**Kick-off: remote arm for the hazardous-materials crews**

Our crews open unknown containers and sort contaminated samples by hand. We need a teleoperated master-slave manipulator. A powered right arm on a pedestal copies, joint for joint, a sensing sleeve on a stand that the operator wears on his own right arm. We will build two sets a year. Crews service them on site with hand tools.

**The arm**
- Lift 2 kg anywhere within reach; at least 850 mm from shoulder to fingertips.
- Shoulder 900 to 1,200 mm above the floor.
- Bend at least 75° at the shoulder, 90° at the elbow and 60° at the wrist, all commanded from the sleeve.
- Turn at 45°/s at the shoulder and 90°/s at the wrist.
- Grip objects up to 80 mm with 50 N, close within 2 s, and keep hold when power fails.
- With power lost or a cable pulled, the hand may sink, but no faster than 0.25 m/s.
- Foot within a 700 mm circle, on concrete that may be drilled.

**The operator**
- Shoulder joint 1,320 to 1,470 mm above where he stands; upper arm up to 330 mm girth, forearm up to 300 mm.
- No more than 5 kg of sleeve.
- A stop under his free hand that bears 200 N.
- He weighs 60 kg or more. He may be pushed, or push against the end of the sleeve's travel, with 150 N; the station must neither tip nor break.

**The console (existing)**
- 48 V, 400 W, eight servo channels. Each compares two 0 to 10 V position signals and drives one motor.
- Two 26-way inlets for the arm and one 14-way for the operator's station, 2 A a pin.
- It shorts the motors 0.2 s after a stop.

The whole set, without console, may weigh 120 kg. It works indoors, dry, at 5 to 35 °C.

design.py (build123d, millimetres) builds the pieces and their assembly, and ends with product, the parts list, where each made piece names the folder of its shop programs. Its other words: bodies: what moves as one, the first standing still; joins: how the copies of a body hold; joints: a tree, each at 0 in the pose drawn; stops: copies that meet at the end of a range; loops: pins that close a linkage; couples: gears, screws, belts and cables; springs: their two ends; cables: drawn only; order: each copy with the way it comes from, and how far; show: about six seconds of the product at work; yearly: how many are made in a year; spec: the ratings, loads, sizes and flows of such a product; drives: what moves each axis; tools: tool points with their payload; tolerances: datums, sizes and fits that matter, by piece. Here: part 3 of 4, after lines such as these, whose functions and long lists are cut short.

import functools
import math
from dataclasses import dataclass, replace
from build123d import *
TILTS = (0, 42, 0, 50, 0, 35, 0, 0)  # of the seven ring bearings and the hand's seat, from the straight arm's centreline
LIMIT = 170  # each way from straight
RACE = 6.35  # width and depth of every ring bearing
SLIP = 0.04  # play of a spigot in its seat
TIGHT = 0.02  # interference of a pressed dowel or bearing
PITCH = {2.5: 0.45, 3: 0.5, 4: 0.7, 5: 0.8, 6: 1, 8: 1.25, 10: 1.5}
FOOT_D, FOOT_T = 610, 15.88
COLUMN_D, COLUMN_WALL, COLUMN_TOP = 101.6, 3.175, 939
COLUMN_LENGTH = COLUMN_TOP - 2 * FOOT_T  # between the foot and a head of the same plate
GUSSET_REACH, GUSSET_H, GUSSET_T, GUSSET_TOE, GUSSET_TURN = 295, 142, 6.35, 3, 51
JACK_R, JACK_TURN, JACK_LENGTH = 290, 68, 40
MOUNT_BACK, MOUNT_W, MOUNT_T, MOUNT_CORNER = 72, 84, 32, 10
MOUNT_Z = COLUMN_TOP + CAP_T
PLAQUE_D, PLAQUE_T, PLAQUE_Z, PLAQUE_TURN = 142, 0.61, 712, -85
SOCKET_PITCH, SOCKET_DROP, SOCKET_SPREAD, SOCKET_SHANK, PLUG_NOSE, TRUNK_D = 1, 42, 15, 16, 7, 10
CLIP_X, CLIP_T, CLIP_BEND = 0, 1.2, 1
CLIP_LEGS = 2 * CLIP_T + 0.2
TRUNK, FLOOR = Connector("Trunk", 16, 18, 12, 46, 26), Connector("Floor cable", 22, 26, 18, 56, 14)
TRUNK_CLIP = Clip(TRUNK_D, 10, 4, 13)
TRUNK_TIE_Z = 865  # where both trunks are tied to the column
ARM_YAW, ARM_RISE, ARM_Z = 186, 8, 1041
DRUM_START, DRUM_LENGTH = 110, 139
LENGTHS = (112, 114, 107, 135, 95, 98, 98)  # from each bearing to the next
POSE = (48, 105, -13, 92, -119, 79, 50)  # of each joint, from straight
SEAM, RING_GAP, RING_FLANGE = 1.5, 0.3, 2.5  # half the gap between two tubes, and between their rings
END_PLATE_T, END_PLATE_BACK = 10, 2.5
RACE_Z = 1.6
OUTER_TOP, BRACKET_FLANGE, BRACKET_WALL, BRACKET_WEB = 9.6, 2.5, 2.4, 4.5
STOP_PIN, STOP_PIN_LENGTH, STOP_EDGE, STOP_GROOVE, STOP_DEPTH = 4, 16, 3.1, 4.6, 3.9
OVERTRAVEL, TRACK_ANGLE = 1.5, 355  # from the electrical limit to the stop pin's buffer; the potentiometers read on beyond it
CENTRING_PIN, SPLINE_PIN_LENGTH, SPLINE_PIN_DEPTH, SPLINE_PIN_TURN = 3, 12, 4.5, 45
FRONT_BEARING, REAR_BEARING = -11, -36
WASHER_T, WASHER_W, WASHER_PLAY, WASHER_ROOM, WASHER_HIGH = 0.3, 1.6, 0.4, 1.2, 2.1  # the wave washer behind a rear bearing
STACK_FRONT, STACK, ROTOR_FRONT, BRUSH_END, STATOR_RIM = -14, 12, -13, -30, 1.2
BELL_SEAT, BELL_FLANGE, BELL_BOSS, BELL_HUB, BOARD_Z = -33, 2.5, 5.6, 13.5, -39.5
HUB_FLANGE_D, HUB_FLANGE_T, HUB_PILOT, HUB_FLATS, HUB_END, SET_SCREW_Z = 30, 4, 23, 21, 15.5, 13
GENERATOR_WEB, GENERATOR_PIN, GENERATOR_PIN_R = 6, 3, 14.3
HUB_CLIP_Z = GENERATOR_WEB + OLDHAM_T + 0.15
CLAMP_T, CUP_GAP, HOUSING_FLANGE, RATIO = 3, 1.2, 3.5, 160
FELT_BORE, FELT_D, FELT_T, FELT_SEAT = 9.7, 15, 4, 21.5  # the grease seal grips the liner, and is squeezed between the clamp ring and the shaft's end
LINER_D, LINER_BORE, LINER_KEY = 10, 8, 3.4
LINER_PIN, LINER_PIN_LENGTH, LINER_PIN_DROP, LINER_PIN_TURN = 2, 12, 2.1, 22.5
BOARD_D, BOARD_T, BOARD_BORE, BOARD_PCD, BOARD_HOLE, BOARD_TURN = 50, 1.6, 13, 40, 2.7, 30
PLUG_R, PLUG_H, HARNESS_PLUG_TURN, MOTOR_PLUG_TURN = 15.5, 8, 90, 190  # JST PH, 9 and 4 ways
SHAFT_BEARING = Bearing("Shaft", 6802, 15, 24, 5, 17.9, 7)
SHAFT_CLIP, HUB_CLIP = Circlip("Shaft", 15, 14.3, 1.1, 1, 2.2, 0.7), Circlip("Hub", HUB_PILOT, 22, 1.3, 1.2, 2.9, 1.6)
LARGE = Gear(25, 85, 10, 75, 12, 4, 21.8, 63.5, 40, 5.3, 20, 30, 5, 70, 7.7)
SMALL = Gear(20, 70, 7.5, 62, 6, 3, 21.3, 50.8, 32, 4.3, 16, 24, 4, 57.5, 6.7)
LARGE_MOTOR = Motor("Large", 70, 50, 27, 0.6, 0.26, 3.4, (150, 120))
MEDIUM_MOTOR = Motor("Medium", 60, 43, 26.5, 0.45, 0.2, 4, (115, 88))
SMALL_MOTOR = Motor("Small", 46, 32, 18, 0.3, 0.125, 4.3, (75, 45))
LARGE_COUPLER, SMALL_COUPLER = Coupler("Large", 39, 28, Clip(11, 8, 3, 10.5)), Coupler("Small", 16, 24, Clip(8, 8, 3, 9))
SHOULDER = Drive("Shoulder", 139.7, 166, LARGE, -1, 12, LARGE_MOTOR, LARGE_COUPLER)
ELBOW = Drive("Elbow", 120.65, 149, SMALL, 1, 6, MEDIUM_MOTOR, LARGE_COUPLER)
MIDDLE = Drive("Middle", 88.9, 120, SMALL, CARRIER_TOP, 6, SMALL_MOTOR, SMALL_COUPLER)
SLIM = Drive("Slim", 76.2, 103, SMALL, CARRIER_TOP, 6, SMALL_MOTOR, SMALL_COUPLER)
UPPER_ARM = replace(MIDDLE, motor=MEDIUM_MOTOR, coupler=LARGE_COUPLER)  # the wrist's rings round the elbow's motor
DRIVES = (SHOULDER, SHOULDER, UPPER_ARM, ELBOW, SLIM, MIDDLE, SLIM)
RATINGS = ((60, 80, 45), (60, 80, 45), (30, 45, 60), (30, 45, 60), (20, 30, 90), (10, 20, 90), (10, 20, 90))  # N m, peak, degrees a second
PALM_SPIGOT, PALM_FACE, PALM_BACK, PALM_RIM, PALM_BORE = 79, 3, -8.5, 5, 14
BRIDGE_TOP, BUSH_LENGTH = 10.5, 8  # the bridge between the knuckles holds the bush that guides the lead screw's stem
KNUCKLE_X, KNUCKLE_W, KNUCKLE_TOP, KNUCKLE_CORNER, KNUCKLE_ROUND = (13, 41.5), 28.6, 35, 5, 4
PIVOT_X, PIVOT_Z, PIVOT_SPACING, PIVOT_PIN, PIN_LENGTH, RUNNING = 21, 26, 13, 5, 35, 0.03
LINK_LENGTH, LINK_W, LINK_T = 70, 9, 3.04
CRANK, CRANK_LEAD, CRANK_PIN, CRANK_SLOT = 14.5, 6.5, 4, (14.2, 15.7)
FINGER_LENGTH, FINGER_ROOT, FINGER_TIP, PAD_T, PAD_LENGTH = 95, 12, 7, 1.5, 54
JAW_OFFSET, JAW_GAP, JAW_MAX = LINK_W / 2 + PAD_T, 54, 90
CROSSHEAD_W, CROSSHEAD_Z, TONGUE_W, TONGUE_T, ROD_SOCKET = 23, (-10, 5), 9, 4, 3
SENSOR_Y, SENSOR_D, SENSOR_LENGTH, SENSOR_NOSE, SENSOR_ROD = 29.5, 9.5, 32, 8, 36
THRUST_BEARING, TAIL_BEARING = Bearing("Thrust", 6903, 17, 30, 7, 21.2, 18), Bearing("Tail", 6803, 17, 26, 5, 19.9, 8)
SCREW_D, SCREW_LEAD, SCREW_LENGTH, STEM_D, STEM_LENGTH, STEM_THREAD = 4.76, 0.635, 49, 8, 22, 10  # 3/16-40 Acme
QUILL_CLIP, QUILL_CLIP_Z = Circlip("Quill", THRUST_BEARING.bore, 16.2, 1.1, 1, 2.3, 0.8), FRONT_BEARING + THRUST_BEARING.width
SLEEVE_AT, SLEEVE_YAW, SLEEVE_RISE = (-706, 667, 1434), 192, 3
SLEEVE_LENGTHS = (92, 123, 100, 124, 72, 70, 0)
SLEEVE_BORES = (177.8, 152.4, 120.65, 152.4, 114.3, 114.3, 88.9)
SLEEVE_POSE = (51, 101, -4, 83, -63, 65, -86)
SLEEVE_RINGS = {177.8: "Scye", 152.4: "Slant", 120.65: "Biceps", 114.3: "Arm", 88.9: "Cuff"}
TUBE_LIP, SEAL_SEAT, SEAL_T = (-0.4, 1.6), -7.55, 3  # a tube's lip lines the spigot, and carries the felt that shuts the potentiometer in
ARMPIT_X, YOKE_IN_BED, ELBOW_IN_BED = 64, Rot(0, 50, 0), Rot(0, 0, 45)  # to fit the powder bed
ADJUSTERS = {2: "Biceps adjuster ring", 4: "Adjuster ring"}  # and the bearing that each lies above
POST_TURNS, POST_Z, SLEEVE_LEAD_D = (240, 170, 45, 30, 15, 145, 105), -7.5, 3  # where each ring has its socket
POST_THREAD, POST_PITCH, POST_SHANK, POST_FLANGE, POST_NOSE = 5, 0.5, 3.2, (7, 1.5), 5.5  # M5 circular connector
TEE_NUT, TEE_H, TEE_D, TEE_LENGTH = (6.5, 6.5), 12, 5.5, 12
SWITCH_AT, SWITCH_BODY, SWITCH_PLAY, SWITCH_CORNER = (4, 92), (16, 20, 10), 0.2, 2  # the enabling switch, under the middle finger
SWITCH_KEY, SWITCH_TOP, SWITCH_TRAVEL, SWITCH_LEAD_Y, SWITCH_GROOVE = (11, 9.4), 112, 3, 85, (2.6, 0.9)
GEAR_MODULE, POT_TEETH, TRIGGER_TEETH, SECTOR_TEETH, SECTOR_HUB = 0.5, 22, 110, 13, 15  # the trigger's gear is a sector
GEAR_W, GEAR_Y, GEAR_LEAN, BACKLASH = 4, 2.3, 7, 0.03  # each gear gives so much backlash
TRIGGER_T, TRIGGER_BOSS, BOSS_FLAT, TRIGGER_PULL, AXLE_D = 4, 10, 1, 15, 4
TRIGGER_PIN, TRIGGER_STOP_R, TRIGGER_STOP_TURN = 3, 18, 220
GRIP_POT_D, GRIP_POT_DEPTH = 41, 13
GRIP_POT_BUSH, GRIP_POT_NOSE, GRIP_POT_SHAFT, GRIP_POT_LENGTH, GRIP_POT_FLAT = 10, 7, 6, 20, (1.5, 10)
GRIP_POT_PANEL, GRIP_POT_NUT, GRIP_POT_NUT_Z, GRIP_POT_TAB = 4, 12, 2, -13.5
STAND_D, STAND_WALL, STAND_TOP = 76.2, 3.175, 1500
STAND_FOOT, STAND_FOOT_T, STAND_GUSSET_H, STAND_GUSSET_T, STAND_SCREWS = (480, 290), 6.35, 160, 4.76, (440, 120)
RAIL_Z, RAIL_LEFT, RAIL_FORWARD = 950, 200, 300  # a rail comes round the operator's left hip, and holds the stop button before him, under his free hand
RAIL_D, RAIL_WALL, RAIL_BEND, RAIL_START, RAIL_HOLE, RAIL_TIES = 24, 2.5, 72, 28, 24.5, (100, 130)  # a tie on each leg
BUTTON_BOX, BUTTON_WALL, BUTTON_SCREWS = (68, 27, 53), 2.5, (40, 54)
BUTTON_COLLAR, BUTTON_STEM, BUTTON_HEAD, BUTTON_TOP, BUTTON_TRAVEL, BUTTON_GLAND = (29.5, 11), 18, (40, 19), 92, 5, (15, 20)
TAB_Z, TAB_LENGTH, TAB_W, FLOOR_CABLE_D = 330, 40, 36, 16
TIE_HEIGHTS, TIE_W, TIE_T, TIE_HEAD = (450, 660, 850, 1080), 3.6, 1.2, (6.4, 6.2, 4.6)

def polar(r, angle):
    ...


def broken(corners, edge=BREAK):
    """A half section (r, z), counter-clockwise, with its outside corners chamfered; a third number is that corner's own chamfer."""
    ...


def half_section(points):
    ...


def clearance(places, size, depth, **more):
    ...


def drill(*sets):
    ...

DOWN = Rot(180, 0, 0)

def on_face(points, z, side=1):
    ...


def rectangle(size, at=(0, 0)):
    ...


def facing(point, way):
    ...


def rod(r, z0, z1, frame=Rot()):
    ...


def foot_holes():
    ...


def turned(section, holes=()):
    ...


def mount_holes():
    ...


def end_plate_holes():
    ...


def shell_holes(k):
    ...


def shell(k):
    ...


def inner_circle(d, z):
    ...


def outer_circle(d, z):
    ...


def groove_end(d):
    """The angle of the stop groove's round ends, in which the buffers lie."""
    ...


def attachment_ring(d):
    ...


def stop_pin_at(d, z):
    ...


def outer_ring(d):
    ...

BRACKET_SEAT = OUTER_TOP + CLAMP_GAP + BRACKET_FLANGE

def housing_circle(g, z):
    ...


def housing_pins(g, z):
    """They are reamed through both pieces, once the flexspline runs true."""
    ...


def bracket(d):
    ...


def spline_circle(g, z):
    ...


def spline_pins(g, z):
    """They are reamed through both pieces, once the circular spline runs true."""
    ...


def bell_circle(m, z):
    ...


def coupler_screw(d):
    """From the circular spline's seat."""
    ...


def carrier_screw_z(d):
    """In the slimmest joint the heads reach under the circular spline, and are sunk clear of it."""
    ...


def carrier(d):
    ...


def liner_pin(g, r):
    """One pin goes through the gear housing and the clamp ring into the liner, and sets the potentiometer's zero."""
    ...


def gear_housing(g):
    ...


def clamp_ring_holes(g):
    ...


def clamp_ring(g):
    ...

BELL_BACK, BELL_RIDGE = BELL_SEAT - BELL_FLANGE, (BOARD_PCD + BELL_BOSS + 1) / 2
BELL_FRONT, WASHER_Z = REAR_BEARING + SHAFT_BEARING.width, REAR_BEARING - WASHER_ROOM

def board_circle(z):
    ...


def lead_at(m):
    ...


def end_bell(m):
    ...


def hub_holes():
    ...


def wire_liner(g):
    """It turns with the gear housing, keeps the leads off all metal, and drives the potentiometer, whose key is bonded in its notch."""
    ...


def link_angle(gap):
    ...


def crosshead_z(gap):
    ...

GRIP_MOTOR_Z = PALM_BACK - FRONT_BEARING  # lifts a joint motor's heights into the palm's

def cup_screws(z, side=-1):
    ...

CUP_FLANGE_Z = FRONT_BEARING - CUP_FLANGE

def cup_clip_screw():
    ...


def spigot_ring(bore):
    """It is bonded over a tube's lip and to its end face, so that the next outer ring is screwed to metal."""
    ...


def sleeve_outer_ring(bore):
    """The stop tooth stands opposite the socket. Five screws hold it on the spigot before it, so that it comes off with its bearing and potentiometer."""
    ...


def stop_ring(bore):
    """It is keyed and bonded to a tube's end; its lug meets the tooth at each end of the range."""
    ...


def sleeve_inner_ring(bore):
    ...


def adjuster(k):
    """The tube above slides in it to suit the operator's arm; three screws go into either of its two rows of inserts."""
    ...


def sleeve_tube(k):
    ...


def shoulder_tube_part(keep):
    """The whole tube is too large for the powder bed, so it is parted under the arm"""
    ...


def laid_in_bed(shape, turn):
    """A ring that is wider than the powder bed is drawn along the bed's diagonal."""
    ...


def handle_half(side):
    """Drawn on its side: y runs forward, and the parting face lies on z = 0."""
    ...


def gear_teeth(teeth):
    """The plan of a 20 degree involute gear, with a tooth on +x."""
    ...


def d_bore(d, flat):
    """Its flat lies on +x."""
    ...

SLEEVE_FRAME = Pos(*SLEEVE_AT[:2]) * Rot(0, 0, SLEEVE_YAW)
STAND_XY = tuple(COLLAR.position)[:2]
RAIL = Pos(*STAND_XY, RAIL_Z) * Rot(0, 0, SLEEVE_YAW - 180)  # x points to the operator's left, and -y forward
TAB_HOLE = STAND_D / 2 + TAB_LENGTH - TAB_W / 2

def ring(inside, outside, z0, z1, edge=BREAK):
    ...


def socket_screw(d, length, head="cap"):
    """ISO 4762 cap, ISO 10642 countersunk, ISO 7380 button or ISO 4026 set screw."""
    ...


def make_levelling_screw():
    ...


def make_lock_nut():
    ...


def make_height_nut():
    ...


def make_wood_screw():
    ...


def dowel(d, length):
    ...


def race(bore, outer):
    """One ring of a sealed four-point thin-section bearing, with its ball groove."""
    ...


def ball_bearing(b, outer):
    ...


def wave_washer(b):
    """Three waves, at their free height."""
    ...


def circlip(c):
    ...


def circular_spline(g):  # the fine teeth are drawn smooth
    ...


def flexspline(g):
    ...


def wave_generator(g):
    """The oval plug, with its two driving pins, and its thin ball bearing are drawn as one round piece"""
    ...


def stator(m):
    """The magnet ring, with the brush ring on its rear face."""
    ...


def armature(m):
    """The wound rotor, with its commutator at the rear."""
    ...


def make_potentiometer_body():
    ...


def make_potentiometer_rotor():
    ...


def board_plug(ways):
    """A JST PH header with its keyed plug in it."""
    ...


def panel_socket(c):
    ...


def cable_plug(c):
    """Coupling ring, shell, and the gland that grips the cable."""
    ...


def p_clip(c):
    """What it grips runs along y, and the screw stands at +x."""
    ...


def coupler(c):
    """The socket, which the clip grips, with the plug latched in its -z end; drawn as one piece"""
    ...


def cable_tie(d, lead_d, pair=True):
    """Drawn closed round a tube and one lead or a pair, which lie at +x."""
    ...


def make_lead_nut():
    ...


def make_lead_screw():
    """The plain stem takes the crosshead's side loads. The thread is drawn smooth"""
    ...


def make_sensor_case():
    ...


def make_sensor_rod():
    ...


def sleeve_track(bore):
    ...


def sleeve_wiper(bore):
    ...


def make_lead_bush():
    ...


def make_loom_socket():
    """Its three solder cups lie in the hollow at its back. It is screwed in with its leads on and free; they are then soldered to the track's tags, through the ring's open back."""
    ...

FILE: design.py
def make_loom_plug():
    """A coupling nut under a T-shaped boot. The loom runs through the boot along x, and is tapped there."""
    r, (nut, height), seat = POST_THREAD / 2, TEE_NUT, POST_FLANGE[1]
    with BuildPart() as plug:
        revolve(half_section(broken([(r, seat), (nut / 2, seat), (nut / 2, seat + height), (r - 0.2, seat + height), (r - 0.2, TEE_H), (0, TEE_H), (0, POST_NOSE + 0.5), (r, POST_NOSE + 0.5)], 0.2)), Axis.Z)
        with Locations(Pos(0, 0, TEE_H) * Rot(0, 90, 0)):
            Cylinder(TEE_D / 2, TEE_LENGTH)
            Cylinder(SLEEVE_LEAD_D / 2 + 0.05, TEE_LENGTH, mode=Mode.SUBTRACT)
    return plug.part


def make_potentiometer_gear():
    with BuildPart() as gear:
        with BuildSketch():
            add(gear_teeth(POT_TEETH))
            add(d_bore(GRIP_POT_SHAFT + SLIP, GRIP_POT_FLAT[0]), mode=Mode.SUBTRACT)
        extrude(amount=GEAR_W)
    return gear.part


GRIP_POT_SOCKET = Pos(0, -GRIP_POT_D / 2, -GRIP_POT_DEPTH / 2) * Rot(90, 0, 0)


def make_grip_potentiometer_body():
    """From its front plate: the bush points to +z and the socket to -y."""
    bush, bore = GRIP_POT_BUSH / 2, GRIP_POT_SHAFT / 2 + 0.02
    with BuildPart() as body:
        revolve(half_section(broken([(0, -GRIP_POT_DEPTH), (GRIP_POT_D / 2, -GRIP_POT_DEPTH, 0.8), (GRIP_POT_D / 2, 0), (bush, 0), (bush, GRIP_POT_NOSE), (bore, GRIP_POT_NOSE, 0), (bore, -1.5), (0, -1.5)], 0.2)), Axis.Z)
        add([rod(POST_FLANGE[0] / 2, -1, POST_FLANGE[1], GRIP_POT_SOCKET), rod(POST_THREAD / 2, 0, POST_NOSE, GRIP_POT_SOCKET)])
        with Locations((GRIP_POT_TAB, 0)):
            Cylinder(1.4, 3)
    return body.part


def make_grip_potentiometer_shaft():
    with BuildPart() as shaft:
        revolve(half_section(ring(0, GRIP_POT_SHAFT / 2, -1.4, GRIP_POT_LENGTH, 0.5)), Axis.Z)
        with Locations((GRIP_POT_SHAFT / 2, 0, GRIP_POT_LENGTH)):
            Box(2 * GRIP_POT_FLAT[0], GRIP_POT_SHAFT, 2 * GRIP_POT_FLAT[1], mode=Mode.SUBTRACT)
    return shaft.part


def make_grip_potentiometer_nut():
    with BuildPart() as nut:
        with BuildSketch(Plane.XY.offset(GRIP_POT_NUT_Z)):  # its washer
            Circle(GRIP_POT_NUT / 2 + 0.8)
        extrude(amount=0.5)
        with BuildSketch(Plane.XY.offset(GRIP_POT_NUT_Z)):
            RegularPolygon(GRIP_POT_NUT / 2, 6, major_radius=False)
        extrude(amount=2.5)
        Hole(GRIP_POT_BUSH / 2 + 0.03)
    return nut.part

def make_enabling_switch_body():
    """Its plug is at +x, and its key slides along y."""
    with BuildPart() as body:
        with BuildSketch():
            RectangleRounded(*SWITCH_BODY[:2], SWITCH_CORNER)
        extrude(amount=SWITCH_BODY[2] / 2, both=True)
        Box(SWITCH_KEY[0] - 3.8, SWITCH_BODY[1], SWITCH_KEY[1] - 3.8, align=(Align.CENTER, Align.MIN, Align.CENTER), mode=Mode.SUBTRACT)
    return body.part


def make_enabling_switch_key():
    foot = SWITCH_BODY[1] / 2 + SWITCH_TRAVEL
    with BuildPart() as key:
        with Locations((0, foot)):
            Box(SWITCH_KEY[0], SWITCH_TOP - SWITCH_AT[1] - foot, SWITCH_KEY[1], align=(Align.CENTER, Align.MIN, Align.CENTER))
            Box(SWITCH_KEY[0] - 4, foot - SWITCH_TRAVEL, SWITCH_KEY[1] - 4, align=(Align.CENTER, Align.MAX, Align.CENTER))
        fillet(key.edges().group_by(Axis.Y)[-1], SWITCH_CORNER)
    return key.part


def button_shell(height):
    """Half of the stop button's box, open upward."""
    side, inside = BUTTON_BOX[0], BUTTON_BOX[0] - 2 * BUTTON_WALL
    with BuildPart(mode=Mode.PRIVATE) as half:
        with BuildSketch():
            RectangleRounded(side, side, 5)
        extrude(amount=height)
        with BuildSketch(Plane.XY.offset(BUTTON_WALL)):
            RectangleRounded(inside, inside, 5 - BUTTON_WALL)
        extrude(amount=height, mode=Mode.SUBTRACT)
    return half.part


BUTTON_ENTRY = Pos(0, -BUTTON_BOX[0] / 2, BUTTON_BOX[1] / 2) * Rot(90, 0, 0)


def make_stop_button_box():
    """With the gland for its lead at -y."""
    with BuildPart() as box:
        add(button_shell(BUTTON_BOX[1]))
        add(rod(BUTTON_GLAND[0] / 2, 0, BUTTON_GLAND[1], BUTTON_ENTRY))
        add(rod(SLEEVE_LEAD_D / 2 + 0.05, -BUTTON_WALL, BUTTON_GLAND[1], BUTTON_ENTRY), mode=Mode.SUBTRACT)
        drill(clearance(on_face(rectangle(BUTTON_SCREWS), BUTTON_WALL), 4, BUTTON_WALL))
    return box.part


def make_stop_button_lid():
    top, (collar, height) = BUTTON_BOX[2], BUTTON_COLLAR
    with BuildPart() as lid:
        add(Pos(0, 0, top) * DOWN * button_shell(top - BUTTON_BOX[1]))
        fillet(lid.edges().group_by(Axis.Z)[-1], 2)
        revolve(half_section(ring(BUTTON_STEM / 2 + 0.15, collar / 2, top - 1, top + height, 1)), Axis.Z)
    return lid.part


def make_stop_button_head():
    (head, height), foot = BUTTON_HEAD, BUTTON_BOX[2] + BUTTON_TRAVEL
    with BuildPart() as button:
        revolve(half_section(broken([(0, foot), (BUTTON_STEM / 2, foot), (BUTTON_STEM / 2, BUTTON_TOP - height), (head / 2, BUTTON_TOP - height, 1.5), (head / 2, BUTTON_TOP, 0), (0, BUTTON_TOP)])), Axis.Z)
        fillet(button.edges().group_by(Axis.Z)[-1], height / 2)
    return button.part


def tube_plug(d, wall):  # its ribs are drawn as one smooth band
    r, bore = d / 2, d / 2 - wall
    return turned(broken([(bore - 2, -15), (bore + 2 * TIGHT, -15, 1), (bore + 2 * TIGHT, 0), (r, 0), (r, 4, 1.5), (0, 4), (0, 1), (bore - 2, 1)]))


# ================================================================ one function for each size
def make_shoulder_drum():
    return shell(0)


def make_shoulder_tube():
    return shell(1)


def make_upper_arm_tube():
    return shell(2)


def make_upper_elbow_tube():
    return shell(3)


def make_lower_elbow_tube():
    return shell(4)


def make_forearm_tube():
    return shell(5)


def make_wrist_tube():
    return shell(6)


def make_hand_tube():
    return shell(7)


def make_shoulder_attachment_ring():
    return attachment_ring(SHOULDER)


def make_shoulder_outer_ring():
    return outer_ring(SHOULDER)


def make_shoulder_bracket():
    return bracket(SHOULDER)


def make_shoulder_carrier():
    return carrier(SHOULDER)


def make_elbow_attachment_ring():
    return attachment_ring(ELBOW)


def make_elbow_outer_ring():
    return outer_ring(ELBOW)


def make_elbow_bracket():
    return bracket(ELBOW)


def make_elbow_carrier():
    return carrier(ELBOW)


def make_middle_attachment_ring():
    return attachment_ring(MIDDLE)


def make_middle_outer_ring():
    return outer_ring(MIDDLE)


def make_middle_bracket():
    return bracket(MIDDLE)


def make_middle_carrier():
    return carrier(MIDDLE)


def make_upper_arm_carrier():
    return carrier(UPPER_ARM)


def make_slim_attachment_ring():
    return attachment_ring(SLIM)


def make_slim_outer_ring():
    return outer_ring(SLIM)


def make_slim_bracket():
    return bracket(SLIM)


def make_slim_carrier():
    return carrier(SLIM)


def make_large_gear_housing():
    return gear_housing(LARGE)


def make_large_clamp_ring():
    return clamp_ring(LARGE)


def make_large_end_bell():
    return end_bell(LARGE_MOTOR)


def make_medium_end_bell():
    return end_bell(MEDIUM_MOTOR)


def make_small_gear_housing():
    return gear_housing(SMALL)


def make_small_clamp_ring():
    return clamp_ring(SMALL)


def make_small_end_bell():
    return end_bell(SMALL_MOTOR)


def make_large_wire_liner():
    return wire_liner(LARGE)


def make_small_wire_liner():
    return wire_liner(SMALL)


def make_sleeve_shoulder_tube():
    return shoulder_tube_part(Keep.BOTTOM)


def make_armpit_insert():
    return shoulder_tube_part(Keep.TOP)


def make_sleeve_upper_arm_tube():
    return sleeve_tube(1)


def make_sleeve_upper_elbow_tube():
    return sleeve_tube(2)


def make_sleeve_lower_elbow_tube():
    return laid_in_bed(sleeve_tube(3), ELBOW_IN_BED)


def make_sleeve_forearm_tube():
    return sleeve_tube(4)


def make_sleeve_wrist_tube():
    return sleeve_tube(5)


def make_scye_outer_ring():
    return sleeve_outer_ring(SLEEVE_BORES[0])


def make_scye_inner_ring():
    return sleeve_inner_ring(SLEEVE_BORES[0])


def make_slant_outer_ring():
    return sleeve_outer_ring(SLEEVE_BORES[1])


def make_slant_inner_ring():
    return sleeve_inner_ring(SLEEVE_BORES[1])


def make_biceps_outer_ring():
    return sleeve_outer_ring(SLEEVE_BORES[2])


def make_biceps_inner_ring():
    return sleeve_inner_ring(SLEEVE_BORES[2])


def make_arm_outer_ring():
    return sleeve_outer_ring(SLEEVE_BORES[4])


def make_arm_inner_ring():
    return sleeve_inner_ring(SLEEVE_BORES[4])


def make_cuff_outer_ring():
    return sleeve_outer_ring(SLEEVE_BORES[6])


def make_cuff_inner_ring():
    return sleeve_inner_ring(SLEEVE_BORES[6])


def make_scye_stop_ring():
    return stop_ring(SLEEVE_BORES[0])


def make_slant_stop_ring():
    return stop_ring(SLEEVE_BORES[1])


def make_biceps_stop_ring():
    return stop_ring(SLEEVE_BORES[2])


def make_arm_stop_ring():
    return stop_ring(SLEEVE_BORES[4])


def make_scye_spigot_ring():
    return spigot_ring(SLEEVE_BORES[0])


def make_slant_spigot_ring():
    return spigot_ring(SLEEVE_BORES[1])


def make_biceps_spigot_ring():
    return spigot_ring(SLEEVE_BORES[5])


def make_cuff_spigot_ring():
    return spigot_ring(SLEEVE_BORES[6])


def make_biceps_adjuster_ring():
    return adjuster(2)


def make_adjuster_ring():
    return adjuster(4)


def make_handle_gear_half():
    return handle_half(1)


def make_handle_sensor_half():
    return handle_half(-1)


# ================================================================ the list of pieces
ALU, STRONG, CAST, STEEL, STAINLESS = "aluminium 6061-T6", "aluminium 7075-T6", "aluminium A356", "mild steel S235", "stainless steel 303"
BLUE, WHITE, GREY, BRIGHT = "#a9dcdc paint", "#f4f3ea paint", "#5c6b62 paint", "aluminium"
SHELLS = ("Shoulder drum", "Shoulder tube", "Upper arm tube", "Upper elbow tube", "Lower elbow tube", "Forearm tube", "Wrist tube", "Hand tube")
SLEEVE_TUBES = ("Sleeve shoulder tube", "Sleeve upper arm tube", "Sleeve upper elbow tube", "Sleeve lower elbow tube", "Sleeve forearm tube", "Sleeve wrist tube")
GEARS = {LARGE: "Large", SMALL: "Small"}
CARRIERS = {**{d: f"{d.name} carrier" for d in (SHOULDER, ELBOW, MIDDLE, SLIM)}, UPPER_ARM: "Upper arm carrier"}
PIECES, MAKERS = {}, {}


def made(names, material, finish, **more):
    for name in names:
        folder = name.lower().replace(" ", "_")
        PIECES[name], MAKERS[name] = {"folder": folder, "material": material, "finish": finish, **more}, globals()["make_" + folder]


def bought(name, sold_as, maker, *sizes, **more):
    PIECES[name], MAKERS[name] = {"bought": sold_as, **more}, functools.partial(maker, *sizes)


def thread(male, d, start, end, pitch=None):
    return {"male": male, "d": d, "pitch": pitch or PITCH[d], "from": start, "to": end}


made(("Foot", "Gusset", "Column", "Column head"), STEEL, WHITE)
made(("Cap", "Shoulder mount", "Palm", "Crosshead", "Grip ring", "Handle gear half", "Handle sensor half", "Trigger"), ALU, BRIGHT)
made(("Column plate",), "brass C260", "#3f4a34 paint")
made(("Drum end plate",), ALU, BLUE)
made(SHELLS, CAST, BLUE)
for part, material in (("attachment ring", ALU), ("outer ring", ALU), ("bracket", STRONG)):
    made([f"{d.name} {part}" for d in (SHOULDER, ELBOW, MIDDLE, SLIM)], material, BRIGHT)
for part, material, finish in (("gear housing", STRONG, BRIGHT), ("clamp ring", STRONG, BRIGHT), ("wire liner", "phenolic laminate", "brown plastic")):
    made([f"{size} {part}" for size in GEARS.values()], material, finish)
made((*CARRIERS.values(), "Large end bell", "Medium end bell", "Small end bell", "Gripper motor cup"), ALU, BRIGHT)
made(("Motor shaft", "Generator hub", "Gripper quill"), STAINLESS, "stainless steel")
made(("Oldham ring",), "phosphor bronze", "bronze")
made(("Stop buffer",), "rubber NBR", "black rubber")
made(("Joint board",), "FR4", "green")
made(("Crank link", "Follower link", "Strap", "Scye stop ring", "Slant stop ring", "Biceps stop ring", "Arm stop ring"), STRONG, BRIGHT)
made(("Finger",), ALU, "#b9ccc4 anodised aluminium")
made(("Finger pad",), "rubber NBR", "#8fa89c rubber")
made((*SLEEVE_TUBES, "Armpit insert", "Shoulder yoke"), "PA12", BLUE)
made([f"{size} {part} ring" for size in SLEEVE_RINGS.values() for part in ("outer", "inner")], ALU, "#cfe6e4 anodised aluminium")
SPIGOT_RINGS = {SLEEVE_BORES[k]: f"{name} spigot ring" for k, name in ((0, "Scye"), (1, "Slant"), (5, "Biceps"), (6, "Cuff"))}  # the third carries the slanted wrist bearing
made(SPIGOT_RINGS.values(), ALU, BRIGHT)
made(ADJUSTERS.values(), ALU, "#2c7a96 anodised aluminium")
made(("Trigger gear",), "brass C360", "brass")
made(("Trigger spring",), "spring steel", "steel")
made(("Standing board",), "plywood", "#efd29a plywood")
made(("Stand foot", "Stand gusset", "Stand column", "Stand collar", "Stand arm", "Socket tab", "Button rail", "Button plate"), STEEL, GREY)

HEADS = {"cap": "ISO4762", "sunk": "ISO10642", "button": "ISO7380", "set": "ISO4026"}
for name, head, d, length, grade in (
        ("Mount screw", "cap", 8, 50, ""), ("End plate screw", "cap", 8, 30, ""), ("Clip screw", "button", 4, 8, ""), ("Tube screw", "sunk", 3, 8, "10.9"), ("Carrier screw", "sunk", 3, 12, "10.9"),
        ("Bracket screw", "button", 3, 8, "10.9"), ("Housing screw", "cap", 3, 8, "12.9"), ("Large spline screw", "cap", 4, 16, "12.9"),
        ("Small spline screw", "cap", 3, 12, "12.9"), ("Large flexspline screw", "cap", LARGE.boss_thread, 16, "12.9"), ("Small flexspline screw", "cap", SMALL.boss_thread, 14, "12.9"), ("End bell screw", "cap", 2.5, 8, "12.9"),
        ("Board screw", "cap", 2.5, 8, "A2"), ("Hub set screw", "set", 3, 4, "45H"), ("Motor cup screw", "cap", 3, 8, "A2"), ("Crosshead screw", "cap", 4, 20, "A2"), ("Yoke screw", "cap", 6, 20, ""),
        ("Coupler screw", "button", 3, 6, "A2"), ("Ring screw", "sunk", 3, 8, "A2"), ("Height bolt", "cap", 8, 100, ""), ("Collar set screw", "set", 8, 8, ""), ("Stop button screw", "button", 4, 8, ""),
        ("Adjuster screw", "sunk", 3, 6, ""), ("Strap screw", "sunk", 4, 10, "10.9"), ("Handle foot screw", "sunk", 3, 10, "10.9"), ("Handle screw", "sunk", 4, 20, "")):
    locked = f" {grade} thread lock" * bool(grade)  # those that turn or shake have a stated class, and are locked
    bought(name, f"{HEADS[head]} M{d}x{length}{locked}", socket_screw, d, length, head, finish=BLUE if name == "Tube screw" else "stainless steel" if grade in ("", "A2") else "blackened steel")
for name, d, length in (("Link pin", PIVOT_PIN, PIN_LENGTH), ("Crosshead pin", CRANK_PIN, PIN_LENGTH), ("Trigger axle", AXLE_D, 20), ("Trigger stop pin", TRIGGER_PIN, 20), ("Liner pin", LINER_PIN, LINER_PIN_LENGTH),
                        ("Spline pin", CENTRING_PIN, SPLINE_PIN_LENGTH), ("Housing pin", CENTRING_PIN, round(HOUSING_FLANGE + BRACKET_WEB))):
    bought(name, f"ISO2338 {d}x{length}", dowel, d, length)
bought("Stop pin", f"hardened dowel pin {STOP_PIN} m6 x {STOP_PIN_LENGTH}, steel, ISO 8734", dowel, STOP_PIN, STOP_PIN_LENGTH, material="hardened steel, 60 HRC", finish="ground steel", grams=1.57)
bought("Levelling screw", f"ISO4017 M10x{JACK_LENGTH}", make_levelling_screw)
bought("Lock nut", "ISO4032 M10", make_lock_nut)
bought("Height nut", "ISO7040 M8", make_height_nut)
bought("Wood screw", "WOOD 6x35", make_wood_screw)
bought("Yoke insert", "INSERT M6x12", turned, ring(3, 3.5, -12, 0, 0))
bought("Adjuster insert", "INSERT M3x4", turned, ring(1.5, 2, -4, 0, 0))
for c in (SHAFT_CLIP, HUB_CLIP, QUILL_CLIP):
    bought(f"{c.name} circlip", f"shaft circlip DIN 471 {c.d} x {c.t}, groove {c.groove} x {c.slot}", circlip, c, material="spring steel", finish="blackened steel", grams=c.grams, flexible=True)
for part, outer in (("outer", True), ("inner", False)):
    for b in (SHAFT_BEARING, THRUST_BEARING, TAIL_BEARING):
        bought(f"{b.name} bearing {part} ring", f"ball bearing {b.code}-2RS, {b.bore} x {b.od} x {b.width}, sealed", ball_bearing, b, outer,
               material="bearing steel", finish="ground steel", grams=round(b.grams * (0.7 if outer else 0.3), 1))
    for size, bore in [(d.name, d.bore) for d in (SHOULDER, ELBOW, MIDDLE, SLIM)] + [(size, bore) for bore, size in SLEEVE_RINGS.items()]:
        fit_up = "" if size in SLEEVE_RINGS.values() else " without play,"  # those of the powered arm keep the gears in mesh
        bought(f"{size} bearing {part} race", f"thin section bearing {bore} x {bore + 2 * RACE:g} x {RACE}, four-point,{fit_up} sealed, {0.074 * bore:.1f} kN", race, bore, outer,
               material="bearing steel", finish="ground steel", grams=round(0.36 * bore))
for b in (SHAFT_BEARING, TAIL_BEARING):
    bought(f"{b.name} bearing washer", f"wave spring washer for a {b.od} mm bearing, {b.od - WASHER_PLAY:g} x {b.washer_bore:g} x {WASHER_T}, {WASHER_HIGH} high, 30 N at {WASHER_ROOM}", wave_washer, b,
           material="spring steel", finish="bright steel", grams=0.3, flexible=True)
bought("Grease seal", f"felt sealing ring {FELT_BORE} x {FELT_D} x {FELT_T}, oiled", turned, ring(FELT_BORE / 2, FELT_D / 2, FELT_SEAT - FELT_T, FELT_SEAT, 0), material="felt", finish="#cfc8b4 felt", grams=0.14)
for g, size, torque, grams in ((LARGE, "Large", 67, (210, 84, 126)), (SMALL, "Small", 40, (130, 56, 84))):
    reducer = f"strain wave reducer, cup component set {g.size}, {RATIO} to 1, {torque} N m, plug bored out, with Oldham pins, output holes for M{g.boss_thread}"
    bought(f"{size} circular spline", reducer, circular_spline, g, material="cast iron", finish="grey steel", grams=grams[0])
    bought(f"{size} flexspline", reducer, flexspline, g, material="alloy steel", finish="bright steel", grams=grams[1])
    bought(f"{size} wave generator", reducer, wave_generator, g, material="bearing steel", finish="bright steel", grams=grams[2])
for m in (LARGE_MOTOR, MEDIUM_MOTOR, SMALL_MOTOR):
    sold_as = f"frameless brushed DC torque motor {m.d} x {STACK}, 48 V, {m.torque} N m, {m.constant} N m/A, {m.ohms} ohm"
    bought(f"{m.name} motor stator", sold_as, stator, m, material="steel", finish="blackened steel", grams=m.grams[0])
    bought(f"{m.name} motor rotor", sold_as, armature, m, material="steel", finish="copper", grams=m.grams[1])
PLASTIC, PLATED = {"material": "PBT-GF30", "finish": "black plastic"}, {"material": "brass", "finish": "nickel"}
POT = f"hollow shaft potentiometer 21 mm, bore 10, conductive plastic, 10k over {TRACK_ANGLE} degrees, endless"
bought("Potentiometer body", POT, make_potentiometer_body, grams=3, **PLASTIC)
bought("Potentiometer rotor", POT, make_potentiometer_rotor, grams=0.3, **PLASTIC)
bought("Lead bush", "insulating shoulder bush 4 x 3", make_lead_bush, material="PA6", finish="white plastic", grams=0.04)
bought("Harness plug", "JST PH header with plug, 9 ways, 2 A a pin", board_plug, 9, material="PA6", finish="white plastic", grams=1.3)
bought("Motor plug", "JST PH header with plug, 4 ways, 2 A a pin", board_plug, 4, material="PA6", finish="white plastic", grams=0.6)
for c, grams in ((TRUNK, (22, 38)), (FLOOR, (40, 85))):
    contacts, shell_finish = f"{c.ways} ways, 2 A a pin", {"material": "brass", "finish": "#6b5a3c paint", "grams": grams[1]}
    bought(f"{c.name} socket", f"circular panel socket M{c.thread} x {SOCKET_PITCH}, keyed, screw lock, {contacts}", panel_socket, c, grams=grams[0], **PLATED,
           threads=[thread(True, c.thread, (0, 0, 0), (0, 0, -SOCKET_SHANK), SOCKET_PITCH), thread(False, c.plug_thread, (0, 0, 2), (0, 0, -PLUG_NOSE - 1), SOCKET_PITCH)])
    bought(f"{c.name} plug", f"circular cable plug {c.plug_d} mm with gland, keyed, screw lock, {contacts}", cable_plug, c, **shell_finish,
           threads=[thread(True, c.plug_thread, (0, 0, 2), (0, 0, -PLUG_NOSE), SOCKET_PITCH)])
    bought(f"{c.name} console plug", f"circular cable plug {c.plug_d} mm with gland, keyed, push-pull lock, {contacts}", cable_plug, c, **shell_finish)
for c, grams in ((LARGE_COUPLER, 5), (SMALL_COUPLER, 2.4)):
    bought(f"{c.name} coupler", f"micro circular in-line plug and socket {c.clip.d} mm, keyed, latching, {c.ways} ways, 3 A a pin", coupler, c, grams=grams, **PLASTIC)
for name, c, grams in (("Trunk clip", TRUNK_CLIP, 0.85), ("Large coupler clip", LARGE_COUPLER.clip, 0.6), ("Small coupler clip", SMALL_COUPLER.clip, 0.5)):
    bought(name, f"nylon P-clip {c.d} mm, {c.width} wide, M{c.thread}, black", p_clip, c, material="pa6", finish="black plastic", grams=grams, flexible=True)
for name, length, sizes, grams in (("Cable tie", 300, (STAND_D, SLEEVE_LEAD_D), 1.38), ("Trunk tie", 370, (COLUMN_D, TRUNK_D), 1.9), ("Rail tie", 140, (RAIL_D, SLEEVE_LEAD_D, False), 0.6)):
    bought(name, f"cable tie {TIE_W} x {length}, nylon, 180 N", cable_tie, *sizes, material="pa66", finish="black plastic", grams=grams, flexible=True)
LEAD_SCREW = f"lead screw and plain bronze nut 3/16-40 Acme, self-locking, greased, {SCREW_LENGTH} long, with a ground {STEM_D} mm stem tapped M4"
bought("Lead nut", LEAD_SCREW, make_lead_nut, material="bronze", finish="bronze", grams=19)
bought("Lead screw", LEAD_SCREW, make_lead_screw, material="alloy steel", finish="ground steel", grams=11, threads=[thread(False, 4, (0, 0, 0), (0, 0, -STEM_THREAD))])
bought("Stem bush", f"sintered bronze bush {STEM_D} x {PALM_BORE} x {BUSH_LENGTH}, oiled, ISO 2795", turned, ring(STEM_D / 2, PALM_BORE / 2 + TIGHT, -BUSH_LENGTH, 0, 0.3), material="sintered bronze", finish="bronze", grams=5.6)
SENSOR = "linear potentiometer 9.5 mm, stroke 12, 10k, M3 rod end with thread lock"
bought("Gripper potentiometer case", SENSOR, make_sensor_case, material="aluminium", finish="black", grams=6, threads=[thread(True, 6, (0, 0, PALM_BACK), (0, 0, PALM_BACK + SENSOR_NOSE))])
bought("Gripper potentiometer rod", SENSOR, make_sensor_rod, material="stainless steel", finish="stainless steel", grams=2, threads=[thread(True, 3, (0, 0, 0), (0, 0, -5))])
for bore, size in SLEEVE_RINGS.items():
    rim_pot = f"ring potentiometer element and wiper, {bore + 2 * RACE:g} mm, conductive plastic, 10k over {TRACK_ANGLE} degrees, endless"  # made to order in this size
    bought(f"{size} potentiometer track", rim_pot, sleeve_track, bore, material="phenolic laminate", finish="black plastic", grams=round(bore / 35))
    bought(f"{size} potentiometer wiper", rim_pot, sleeve_wiper, bore, material="phenolic laminate", finish="brass", grams=0.3)
    bought(f"{size} seal", f"soft felt sealing strip {TUBE_LIP[1] - TUBE_LIP[0]:g} x {SEAL_T}, waxed, laid in a ring of {bore:g}", turned, ring(*(bore / 2 + r for r in TUBE_LIP), SEAL_SEAT, SEAL_SEAT + SEAL_T, 0),
           material="felt", finish="#cfc8b4 felt", grams=round(bore / 250, 1))
POST_NOSE_ENDS = ((0, 0, POST_FLANGE[1]), (0, 0, POST_NOSE))
bought("Loom socket", "circular panel socket M5 x 0.5, keyed, screw lock, 3 ways, 1 A a pin", make_loom_socket, grams=1, **PLATED,
       threads=[thread(True, POST_THREAD, (0, 0, 0), (0, 0, -POST_SHANK), POST_PITCH), thread(True, POST_THREAD, *POST_NOSE_ENDS, POST_PITCH)])
bought("Loom plug", "circular cable plug M5 x 0.5 with T boot, keyed, screw lock, 3 ways, 1 A a pin", make_loom_plug, grams=1, **PLASTIC, threads=[thread(False, POST_THREAD, *POST_NOSE_ENDS, POST_PITCH)])
bought("Potentiometer gear", f"spur gear module {GEAR_MODULE}, {POT_TEETH} teeth, hubless, D bore", make_potentiometer_gear, material="brass", finish="brass", grams=2.3)
GRIP_POT = f"precision potentiometer {GRIP_POT_D} mm, conductive plastic, 10k over 340 degrees, D shaft 6 x 20, M10 bush, three-way M5 socket"
bought("Grip potentiometer body", GRIP_POT, make_grip_potentiometer_body, material="aluminium", finish="aluminium", grams=38,
       threads=[thread(True, GRIP_POT_BUSH, (0, 0, 1), (0, 0, GRIP_POT_NOSE), 0.75), thread(True, POST_THREAD, *(tuple((GRIP_POT_SOCKET * Pos(*end)).position) for end in POST_NOSE_ENDS), POST_PITCH)])
bought("Grip potentiometer shaft", GRIP_POT, make_grip_potentiometer_shaft, material="aluminium", finish="aluminium", grams=1.6)
bought("Grip potentiometer nut", GRIP_POT, make_grip_potentiometer_nut, grams=0.8, **PLATED, threads=[thread(False, GRIP_POT_BUSH, (0, 0, GRIP_POT_NUT_Z), (0, 0, GRIP_POT_NUT_Z + 2.5), 0.75)])
ENABLING_SWITCH = "enabling switch 16 x 20 x 10, three positions (off, on, off), 1 NO, 30 V 1 A, with two-way plug"
bought("Enabling switch body", ENABLING_SWITCH, make_enabling_switch_body, grams=4, **PLASTIC)
bought("Enabling switch key", ENABLING_SWITCH, make_enabling_switch_key, grams=1, **PLASTIC)
STOP_BUTTON = "emergency stop station 68 x 68, 40 mm head, 1 NC, with gland"
bought("Stop button box", STOP_BUTTON, make_stop_button_box, material="abs", finish="grey plastic", grams=64)
bought("Stop button lid", STOP_BUTTON, make_stop_button_lid, material="abs", finish="yellow plastic", grams=54)
bought("Stop button head", STOP_BUTTON, make_stop_button_head, material="pa6", finish="red plastic", grams=14)
for name, d, wall, grams in (("Column plug", STAND_D, STAND_WALL, 24), ("Rail plug", RAIL_D, RAIL_WALL, 3)):
    bought(name, f"tube plug, round, {d}", tube_plug, d, wall, material="LDPE", finish="black plastic", grams=grams)

# ================================================================ putting it together
PLACES, BODIES = {}, {"base": []}
JOINS, JOINTS, COUPLES, LOOPS, STOPS, SPRINGS, MOTORS, CABLES, ORDER = ([] for _ in range(9))


def point(frame, *local):
    return [round(v, 4) for v in (frame * Pos(*local)).position]


def way(frame, *local):
    return [round(v, 6) for v in (frame * Pos(*local)).position - frame.position]


def copy_of(piece, place, body):
    PLACES.setdefault(piece, []).append(place)
    BODIES.setdefault(body, []).append(f"{piece}-{len(PLACES[piece])}")
    return BODIES[body][-1]


def step(steps, names, frame, travel):
    """They come in along the frame's z, from the side that the sign of travel gives."""
    steps.append({"put": list(names), "from": way(frame, 0, 0, math.copysign(1, travel)), "travel": abs(travel)} if travel else {"put": list(names)})


def fit(steps, piece, place, body, travel=0, along=None):
    name = copy_of(piece, place, body)
    step(steps, [name], along or place, travel)
    return name


def fit_unit(steps, parts, place, travel):
    names = [copy_of(piece, place, body) for piece, body in parts]
    step(steps, names, place, travel)
    return names


def fit_all(steps, piece, frame, places, body, travel=30):
    """Screws and pins: those that come from one side go in one step."""
    sides = {}
    for place in places:
        sides.setdefault(tuple(round(v, 3) for v in way(frame * place, 0, 0, 1)), []).append(frame * place)
    names = []
    for group in sides.values():
        names += [copy_of(piece, place, body) for place in group]
        step(steps, names[-len(group):], group[0], travel)
    return names


def fit_group(steps, name, inner, frame, travel):
    steps.append({"group": name, "steps": inner})
    step(steps, ["@" + name], frame, travel)


def join(how, first, *others):
    JOINS.extend([first, other, how] for other in others)


def hinge(name, on, moves, frame, **more):
    JOINTS.append({"name": name, "type": "hinge", "on": on, "moves": moves, "at": point(frame, 0, 0, 0), "axis": way(frame, 0, 0, 1), **more})


def chain(start, lengths, pose):
    """For each bearing: its frame on the link before it, the same frame on the link after it, and that link's own frame."""
    frames = []
    for k, (length, angle) in enumerate(zip(lengths, pose)):
        fixed = start * Rot(0, TILTS[k], 0)
        moving = fixed * Rot(0, 0, angle)
        frames.append((fixed, moving, moving * Rot(0, -TILTS[k], 0)))
        start = frames[-1][2] * Pos(0, 0, length)
    return frames


HEADING = Rot(0, 0, ARM_YAW)
DRUM = HEADING * Pos(DRUM_START, 0, ARM_Z) * Rot(0, 90, 0)
ARM = chain(DRUM * Pos(0, 0, DRUM_LENGTH) * Rot(0, -ARM_RISE, 0), LENGTHS, POSE)
HAND = ARM[6][2] * Pos(0, 0, LENGTHS[6])
LINKS = ("base", *(f"link {k + 1}" for k in range(7)))
SLEEVE = chain(SLEEVE_FRAME * Pos(0, 0, SLEEVE_AT[2]) * Rot(0, 90 - SLEEVE_RISE, 0), SLEEVE_LENGTHS, SLEEVE_POSE)
SLEEVE_LINKS = ("base", *(f"sleeve link {k + 1}" for k in range(7)))
UP, ON_EDGE = Rot(), Rot(90, 0, 0)
SOCKETS = [DRUM * Pos(SOCKET_DROP, side * SOCKET_SPREAD, -END_PLATE_BACK) * DOWN for side in (1, -1)]
TAB = Pos(*STAND_XY, TAB_Z) * Rot(0, 0, 90)
STAND_SOCKET = TAB * Pos(TAB_HOLE, 0, 0) * DOWN
BUTTON = RAIL * Pos(RAIL_LEFT, -RAIL_FORWARD, RAIL_D / 2 + STAND_FOOT_T) * Rot(0, 0, 180)
TRUNK_TIE = HEADING * Pos(0, 0, TRUNK_TIE_Z) * Rot(0, 0, 180)
GRIP_MOTOR = HAND * Pos(0, 0, GRIP_MOTOR_Z)
GRIP = SLEEVE[6][1] * ON_EDGE  # x toward the thumb, y forward


def fit_connector(c, place):
    fit(ORDER, f"{c.name} socket", place, "base", 30)
    fit(ORDER, f"{c.name} plug", place, "base", 14)


def fit_tie(piece, place, tube):
    tie = copy_of(piece, place, "base")
    ORDER.append({"put": [tie], "in_place": "tied"})
    join("tie", tie, tube)

def build_pedestal():
    foot = fit(ORDER, "Foot", UP, "base")
    column_frame = HEADING * Pos(0, 0, FOOT_T)
    column = fit(ORDER, "Column", column_frame, "base", 30)
    join("weld", column, foot, fit(ORDER, "Column head", column_frame * Pos(0, 0, COLUMN_LENGTH), "base", 30))  # MIG, as all welds here; the head's seam is dressed flush
    for k in range(4):
        gusset = fit(ORDER, "Gusset", Rot(0, 0, GUSSET_TURN + 90 * k) * Pos(COLUMN_D / 2, GUSSET_T / 2, FOOT_T) * ON_EDGE, "base", 30, facing((0, 0, 0), (*polar(1, GUSSET_TURN + 90 * k), 1)))
        join("weld", gusset, foot, column)
    fit_all(ORDER, "Lock nut", UP, foot_holes()[0].places, "base")
    fit_all(ORDER, "Levelling screw", Pos(0, 0, JACK_LENGTH - FOOT_T), foot_holes()[0].places, "base", 45)
    join("glue", column, fit(ORDER, "Column plate", Pos(0, 0, PLAQUE_Z) * Rot(0, 0, PLAQUE_TURN), "base", 60, Rot(0, 0, PLAQUE_TURN) * Rot(0, 90, 0)))
    fit(ORDER, "Cap", HEADING * Pos(0, 0, COLUMN_TOP), "base", 40)
    mount = HEADING * Pos(0, 0, MOUNT_Z)
    fit(ORDER, "Shoulder mount", mount, "base", 30)
    fit_all(ORDER, "Mount screw", mount * Pos(0, 0, -mount_holes()[0].counter[1]), mount_holes()[0].places, "base", 60)
    fit(ORDER, "Drum end plate", DRUM, "base", 30)
    fit_all(ORDER, "End plate screw", DRUM, end_plate_holes()[0].places, "base", 40)
    for place, side in zip(SOCKETS, (1, -1)):
        fit_connector(TRUNK, place)
        fit(ORDER, "Trunk clip", mount * Pos(CLIP_X, side * SOCKET_SPREAD, MOUNT_T) * Rot(0, 0, side * 90), "base", 20)
    fit_all(ORDER, "Clip screw", mount * Pos(0, 0, CLIP_LEGS), mount_holes()[1].places, "base")
    fit_tie("Trunk tie", TRUNK_TIE, column)
    fit_tube(0, DRUM, DRUM)


def fit_tube(k, frame, along):
    fit(ORDER, SHELLS[k], frame, LINKS[k], 70, along)
    fit_all(ORDER, "Tube screw", frame, shell_holes(k)[0].places, LINKS[k], 20)


def coupler_frame(c, screw):
    """From the place of its clip's screw. The harness runs through it along z."""
    return screw * Pos(c.clip.reach, 0, CLIP_T + c.clip.d / 2) * Rot(90, 0, 0)


def fit_coupler(steps, c, screw, body):
    held = []
    clip = fit(held, f"{c.name} coupler clip", screw * Pos(c.clip.reach, 0) * Rot(0, 0, 180), body)
    join("clamp", clip, fit(held, f"{c.name} coupler", coupler_frame(c, screw), body, 25))
    fit_group(steps, clip, held, screw, 20)
    fit(steps, "Coupler screw", screw * Pos(0, 0, CLIP_LEGS), body, 15)


def fit_bearing(steps, b, place, still, turning, travel):
    return fit_unit(steps, ((f"{b.name} bearing outer ring", still), (f"{b.name} bearing inner ring", turning)), place, travel)


def fit_washer(steps, b, core, body):
    fit(steps, f"{b.name} bearing washer", core * Pos(0, 0, WASHER_Z - (WASHER_HIGH - WASHER_ROOM) / 2), body, 35)


def build_drive(k):
    """The circular spline, and then the gear housing, is set true to the ring bearing's axis within 0.02 by a dial, screwed down and pinned; the wave generator finds its own centre."""
    d, (fixed, moving, link) = DRIVES[k], ARM[k]
    m, g, size, inner, outer, rotor = d.motor, d.gear, GEARS[d.gear], LINKS[k], LINKS[k + 1], f"rotor {k + 1}"
    core, output = fixed * Pos(0, 0, d.gear_z), moving * Pos(0, 0, d.gear_z)

    spindle = []
    shaft = fit(spindle, "Motor shaft", core, rotor)
    field, winding = fit_unit(spindle, ((f"{m.name} motor stator", inner), (f"{m.name} motor rotor", rotor)), core, -40)
    front = fit_bearing(spindle, SHAFT_BEARING, core * Pos(0, 0, FRONT_BEARING), inner, rotor, 40)
    rear = fit_bearing(spindle, SHAFT_BEARING, core * Pos(0, 0, REAR_BEARING), inner, rotor, -15)
    join("glue", shaft, winding)
    join("press", shaft, front[1], rear[1])

    cover = []
    bell = fit(cover, f"{m.name} end bell", core, inner)
    join("glue", bell, fit(cover, "Lead bush", core * Pos(*lead_at(m)), inner, -10))
    fit_washer(cover, SHAFT_BEARING, core, inner)

    motor = []
    body = fit(motor, CARRIERS[d], fixed, inner)
    fit_group(motor, f"spindle {k + 1}", spindle, fixed, -70)
    fit_group(motor, f"end bell {k + 1}", cover, fixed, -20)
    fit_all(motor, "End bell screw", core, bell_circle(m, BELL_BACK), inner)
    join("glue", body, field, front[0])  # both outer rings slide in, so that no press goes through the balls
    hub = fit(motor, "Generator hub", core, rotor, 35)
    clip = fit(motor, "Shaft circlip", core * Pos(0, 0, HUB_END), rotor, 10)
    join("snap", shaft, clip)
    fit_all(motor, "Hub set screw", core, hub_holes()[0].places, rotor, 6)

    steps = []
    flange = fit(steps, f"{d.name} attachment ring", fixed, inner)
    ends = [Rot(0, 0, side * groove_end(d)) * Pos(d.outer + STOP_EDGE, 0, -RING_GAP - STOP_DEPTH) * Rot(0, 0, side * 90) for side in (1, -1)]
    join("glue", flange, *fit_all(steps, "Stop buffer", fixed, ends, inner, 12))
    race_group = []
    rim = fit(race_group, f"{d.name} outer ring", moving, outer)
    join("press", rim, fit(race_group, "Stop pin", moving * stop_pin_at(d, -STOP_DEPTH)[0], outer, -20))
    fit_unit(race_group, ((f"{d.name} bearing outer race", outer), (f"{d.name} bearing inner race", inner)), fixed * Pos(0, 0, RACE_Z), 20)
    fit_group(steps, f"ring {k + 1}", race_group, fixed, 20)
    fit_group(steps, f"motor {k + 1}", motor, fixed, 60)
    fit_all(steps, "Carrier screw", fixed, inner_circle(d, carrier_screw_z(d)), inner)
    generator = fit(steps, f"{size} wave generator", core, rotor, 30)
    fit(steps, "Oldham ring", core * Pos(0, 0, GENERATOR_WEB), rotor, 20)
    join("snap", hub, fit(steps, "Hub circlip", core * Pos(0, 0, HUB_CLIP_Z), rotor, 15))
    fit(steps, f"{size} circular spline", core, inner, 30)
    fit_all(steps, f"{size} spline screw", core, spline_circle(g, g.width), inner)
    join("press", body, *fit_all(steps, "Spline pin", core, spline_pins(g, -SPLINE_PIN_DEPTH), inner))
    roof = fit(steps, f"{d.name} bracket", moving, outer, 40)
    fit_all(steps, "Bracket screw", moving, outer_circle(d, BRACKET_SEAT), outer)

    cup = []
    housing = fit(cup, f"{size} gear housing", output, outer)
    flex = fit(cup, f"{size} flexspline", output, outer, -40)
    clamp = fit(cup, f"{size} clamp ring", output, outer, -45)
    fit_all(cup, f"{size} flexspline screw", output, clamp_ring_holes(g)[0].places, outer, 45)
    liner = fit(cup, f"{size} wire liner", output, outer, -50)
    join("glue", clamp, liner, fit(cup, "Grease seal", output, outer, -75))
    join("press", housing, clamp, fit(cup, "Liner pin", output * liner_pin(g, LINER_BORE / 2 + 0.1)[0], outer, 25))
    fit_group(steps, f"gear cup {k + 1}", cup, fixed, 90)
    fit_all(steps, "Housing screw", output, housing_circle(g, g.flange_z + HOUSING_FLANGE), outer)
    join("press", roof, *fit_all(steps, "Housing pin", output, housing_pins(g, g.flange_z - BRACKET_WEB), outer))

    card, face = [], core * Pos(0, 0, BOARD_Z - BOARD_T)
    board = fit(card, "Joint board", core * Pos(0, 0, BOARD_Z) * DOWN, inner)
    pot = [copy_of("Potentiometer body", core, inner), copy_of("Potentiometer rotor", output, outer)]
    step(card, pot, core, -15)
    plugs = [fit(card, name, face * Rot(0, 0, turn) * Pos(PLUG_R, 0) * DOWN, inner, 15) for name, turn in (("Harness plug", HARNESS_PLUG_TURN), ("Motor plug", MOTOR_PLUG_TURN))]
    join("solder", board, pot[0], *plugs)
    fit_group(steps, f"board {k + 1}", card, fixed, -20)
    fit_all(steps, "Board screw", core, board_circle(BOARD_Z - BOARD_T), inner)
    join("glue", liner, pot[1])  # last, with the board screwed down, so that the sensor has no lost motion; warmth parts the bond
    fit_coupler(steps, d.coupler, core * coupler_screw(d), inner)

    fit_group(ORDER, f"drive {k + 1}", steps, fixed, 70)
    fit_all(ORDER, "Tube screw", ARM[k - 1][2] if k else DRUM, shell_holes(k)[1].places, inner, 20)
    fit_tube(k + 1, link, fixed)

    hinge(f"J{k + 1}", inner, outer, fixed, range=[-LIMIT - POSE[k], LIMIT - POSE[k]])
    hinge(f"J{k + 1} rotor", inner, rotor, core)
    COUPLES.append({"follows": f"J{k + 1} rotor", "drive": f"J{k + 1}", "ratio": -RATIO, "between": [generator, flex], "unit": True})
    MOTORS.append({"joint": f"J{k + 1}", "by": [field, winding], **dict(zip(("rated", "peak", "speed"), RATINGS[k])), "brake": False})


def build_gripper():
    steps, body, z, angle = [], LINKS[7], crosshead_z(JAW_GAP), link_angle(JAW_GAP)
    low = z + CROSSHEAD_Z[0]
    spindle, cover, rotor = [], [], "grip rotor"
    quill = fit(spindle, "Gripper quill", GRIP_MOTOR, rotor)
    nut, screw = copy_of("Lead nut", GRIP_MOTOR, rotor), copy_of("Lead screw", HAND * Pos(0, 0, low + ROD_SOCKET), "crosshead")
    step(spindle, (nut, screw), HAND, -60)
    field, winding = fit_unit(spindle, (("Small motor stator", body), ("Small motor rotor", rotor)), GRIP_MOTOR, -30)
    thrust = fit_bearing(spindle, THRUST_BEARING, GRIP_MOTOR * Pos(0, 0, FRONT_BEARING), body, rotor, 35)
    join("snap", quill, fit(spindle, "Quill circlip", GRIP_MOTOR * Pos(0, 0, QUILL_CLIP_Z), rotor, 35))
    tail = fit_bearing(spindle, TAIL_BEARING, GRIP_MOTOR * Pos(0, 0, REAR_BEARING), body, rotor, -15)
    cup = fit(cover, "Gripper motor cup", GRIP_MOTOR, body)
    join("glue", cup, field, fit(cover, "Lead bush", GRIP_MOTOR * Pos(*lead_at(SMALL_MOTOR)), body, -10))
    fit_washer(cover, TAIL_BEARING, GRIP_MOTOR, body)
    join("glue", quill, nut, winding)
    join("press", quill, thrust[1], tail[1])
    palm = fit(steps, "Palm", HAND, body)
    join("press", palm, fit(steps, "Stem bush", HAND * Pos(0, 0, BRIDGE_TOP), body, 40))
    join("glue", palm, thrust[0])
    fit_group(steps, "gripper spindle", spindle, HAND, -45)
    fit_group(steps, "gripper motor cup", cover, HAND, -35)
    fit_all(steps, "Motor cup screw", GRIP_MOTOR, cup_screws(CUP_FLANGE_Z), body)
    fit_coupler(steps, SMALL_COUPLER, GRIP_MOTOR * cup_clip_screw(), body)
    head = fit(steps, "Crosshead", HAND * Pos(0, 0, z), "crosshead", 35)
    fit(steps, "Crosshead screw", HAND * Pos(0, 0, z + CROSSHEAD_Z[1]), "crosshead", 30)
    sensor = [copy_of("Gripper potentiometer case", HAND * Pos(0, SENSOR_Y), body), copy_of("Gripper potentiometer rod", HAND * Pos(0, SENSOR_Y, low + TONGUE_T), "crosshead")]
    step(steps, sensor, HAND, -40)
    JOINTS.append({"name": "grip", "type": "slide", "on": body, "moves": "crosshead", "at": point(HAND, 0, 0, z), "axis": way(HAND, 0, 0, 1),
                   "range": [round(crosshead_z(gap) - z, 3) for gap in (0, JAW_MAX)]})
    hinge(rotor, body, rotor, GRIP_MOTOR)
    COUPLES.append({"follows": rotor, "drive": "grip", "ratio": -360 / SCREW_LEAD, "between": [nut, screw], "unit": True})
    MOTORS.append({"joint": "grip", "by": [field, winding], "rated": 650, "peak": 800, "speed": 6})
    for side, turn in (("left", 0), ("right", 180)):
        flat = HAND * Rot(0, 0, turn) * ON_EDGE  # x outward, y toward the tips
        crank, follower, finger = (f"{side} {part}" for part in ("crank", "follower", "finger"))
        roots = {crank: flat * Pos(PIVOT_X, PIVOT_Z), follower: flat * Pos(PIVOT_X + PIVOT_SPACING, PIVOT_Z)}
        swing = Pos(*polar(LINK_LENGTH, 90 - angle))
        centred, slot = Pos(0, 0, -PIN_LENGTH / 2), flat * Pos(PIVOT_X - CRANK, z)
        join("press", head, fit(steps, "Crosshead pin", slot * centred, "crosshead", 45))
        pins, plates = {}, {crank: "Crank link", follower: "Follower link"}
        for link, root in roots.items():
            pins[link] = [fit(steps, "Link pin", root * centred, link, 45)]
            lower = fit(steps, plates[link], root * centred * Rot(0, 0, -angle), link, -15)
            pins[link].append(fit(steps, "Link pin", root * swing * centred, link, 15))
            join("press", lower, *pins[link])
            hinge(link, body, link, root)
        knuckle = roots[crank] * swing
        blade = fit(steps, "Finger", knuckle * Pos(0, 0, -KNUCKLE_W / 2), finger, 40)
        pad = knuckle * Pos(-LINK_W / 2, FINGER_LENGTH - 2 - PAD_LENGTH / 2) * Rot(0, -90, 0)
        join("glue", blade, fit(steps, "Finger pad", pad, finger, 10))
        for link, root in roots.items():
            join("press", fit(steps, plates[link], root * Pos(0, 0, PIN_LENGTH / 2 - LINK_T) * Rot(0, 0, -angle), link, 15), *pins[link])
        hinge(finger, crank, finger, knuckle)
        LOOPS.append({"between": [follower, finger], "at": point(roots[follower] * swing, 0, 0, 0), "axis": way(flat, 0, 0, 1)})
        LOOPS.append({"between": [crank, "crosshead"], "type": "slot", "at": point(slot, 0, 0, 0), "axis": way(flat, 0, 0, 1), "along": way(flat, *polar(1, CRANK_LEAD - angle), 0)})
    fit_group(ORDER, "gripper", steps, HAND, 60)
    fit_all(ORDER, "Tube screw", ARM[6][2], shell_holes(7)[1].places, body, 20)


def fit_seal(steps, k, seat):
    join("glue", seat, fit(steps, f"{SLEEVE_RINGS[SLEEVE_BORES[k]]} seal", SLEEVE[k][0], SLEEVE_LINKS[k], 15))


def fit_spigot(steps, k, tube):
    """What tube carries for bearing k. The ring is bonded with epoxy, in a jig that clocks it."""
    join("glue", tube, fit(steps, SPIGOT_RINGS[SLEEVE_BORES[k]], SLEEVE[k][0] * Rot(0, 0, POST_TURNS[k]), SLEEVE_LINKS[k], 20))
    fit_seal(steps, k, tube)
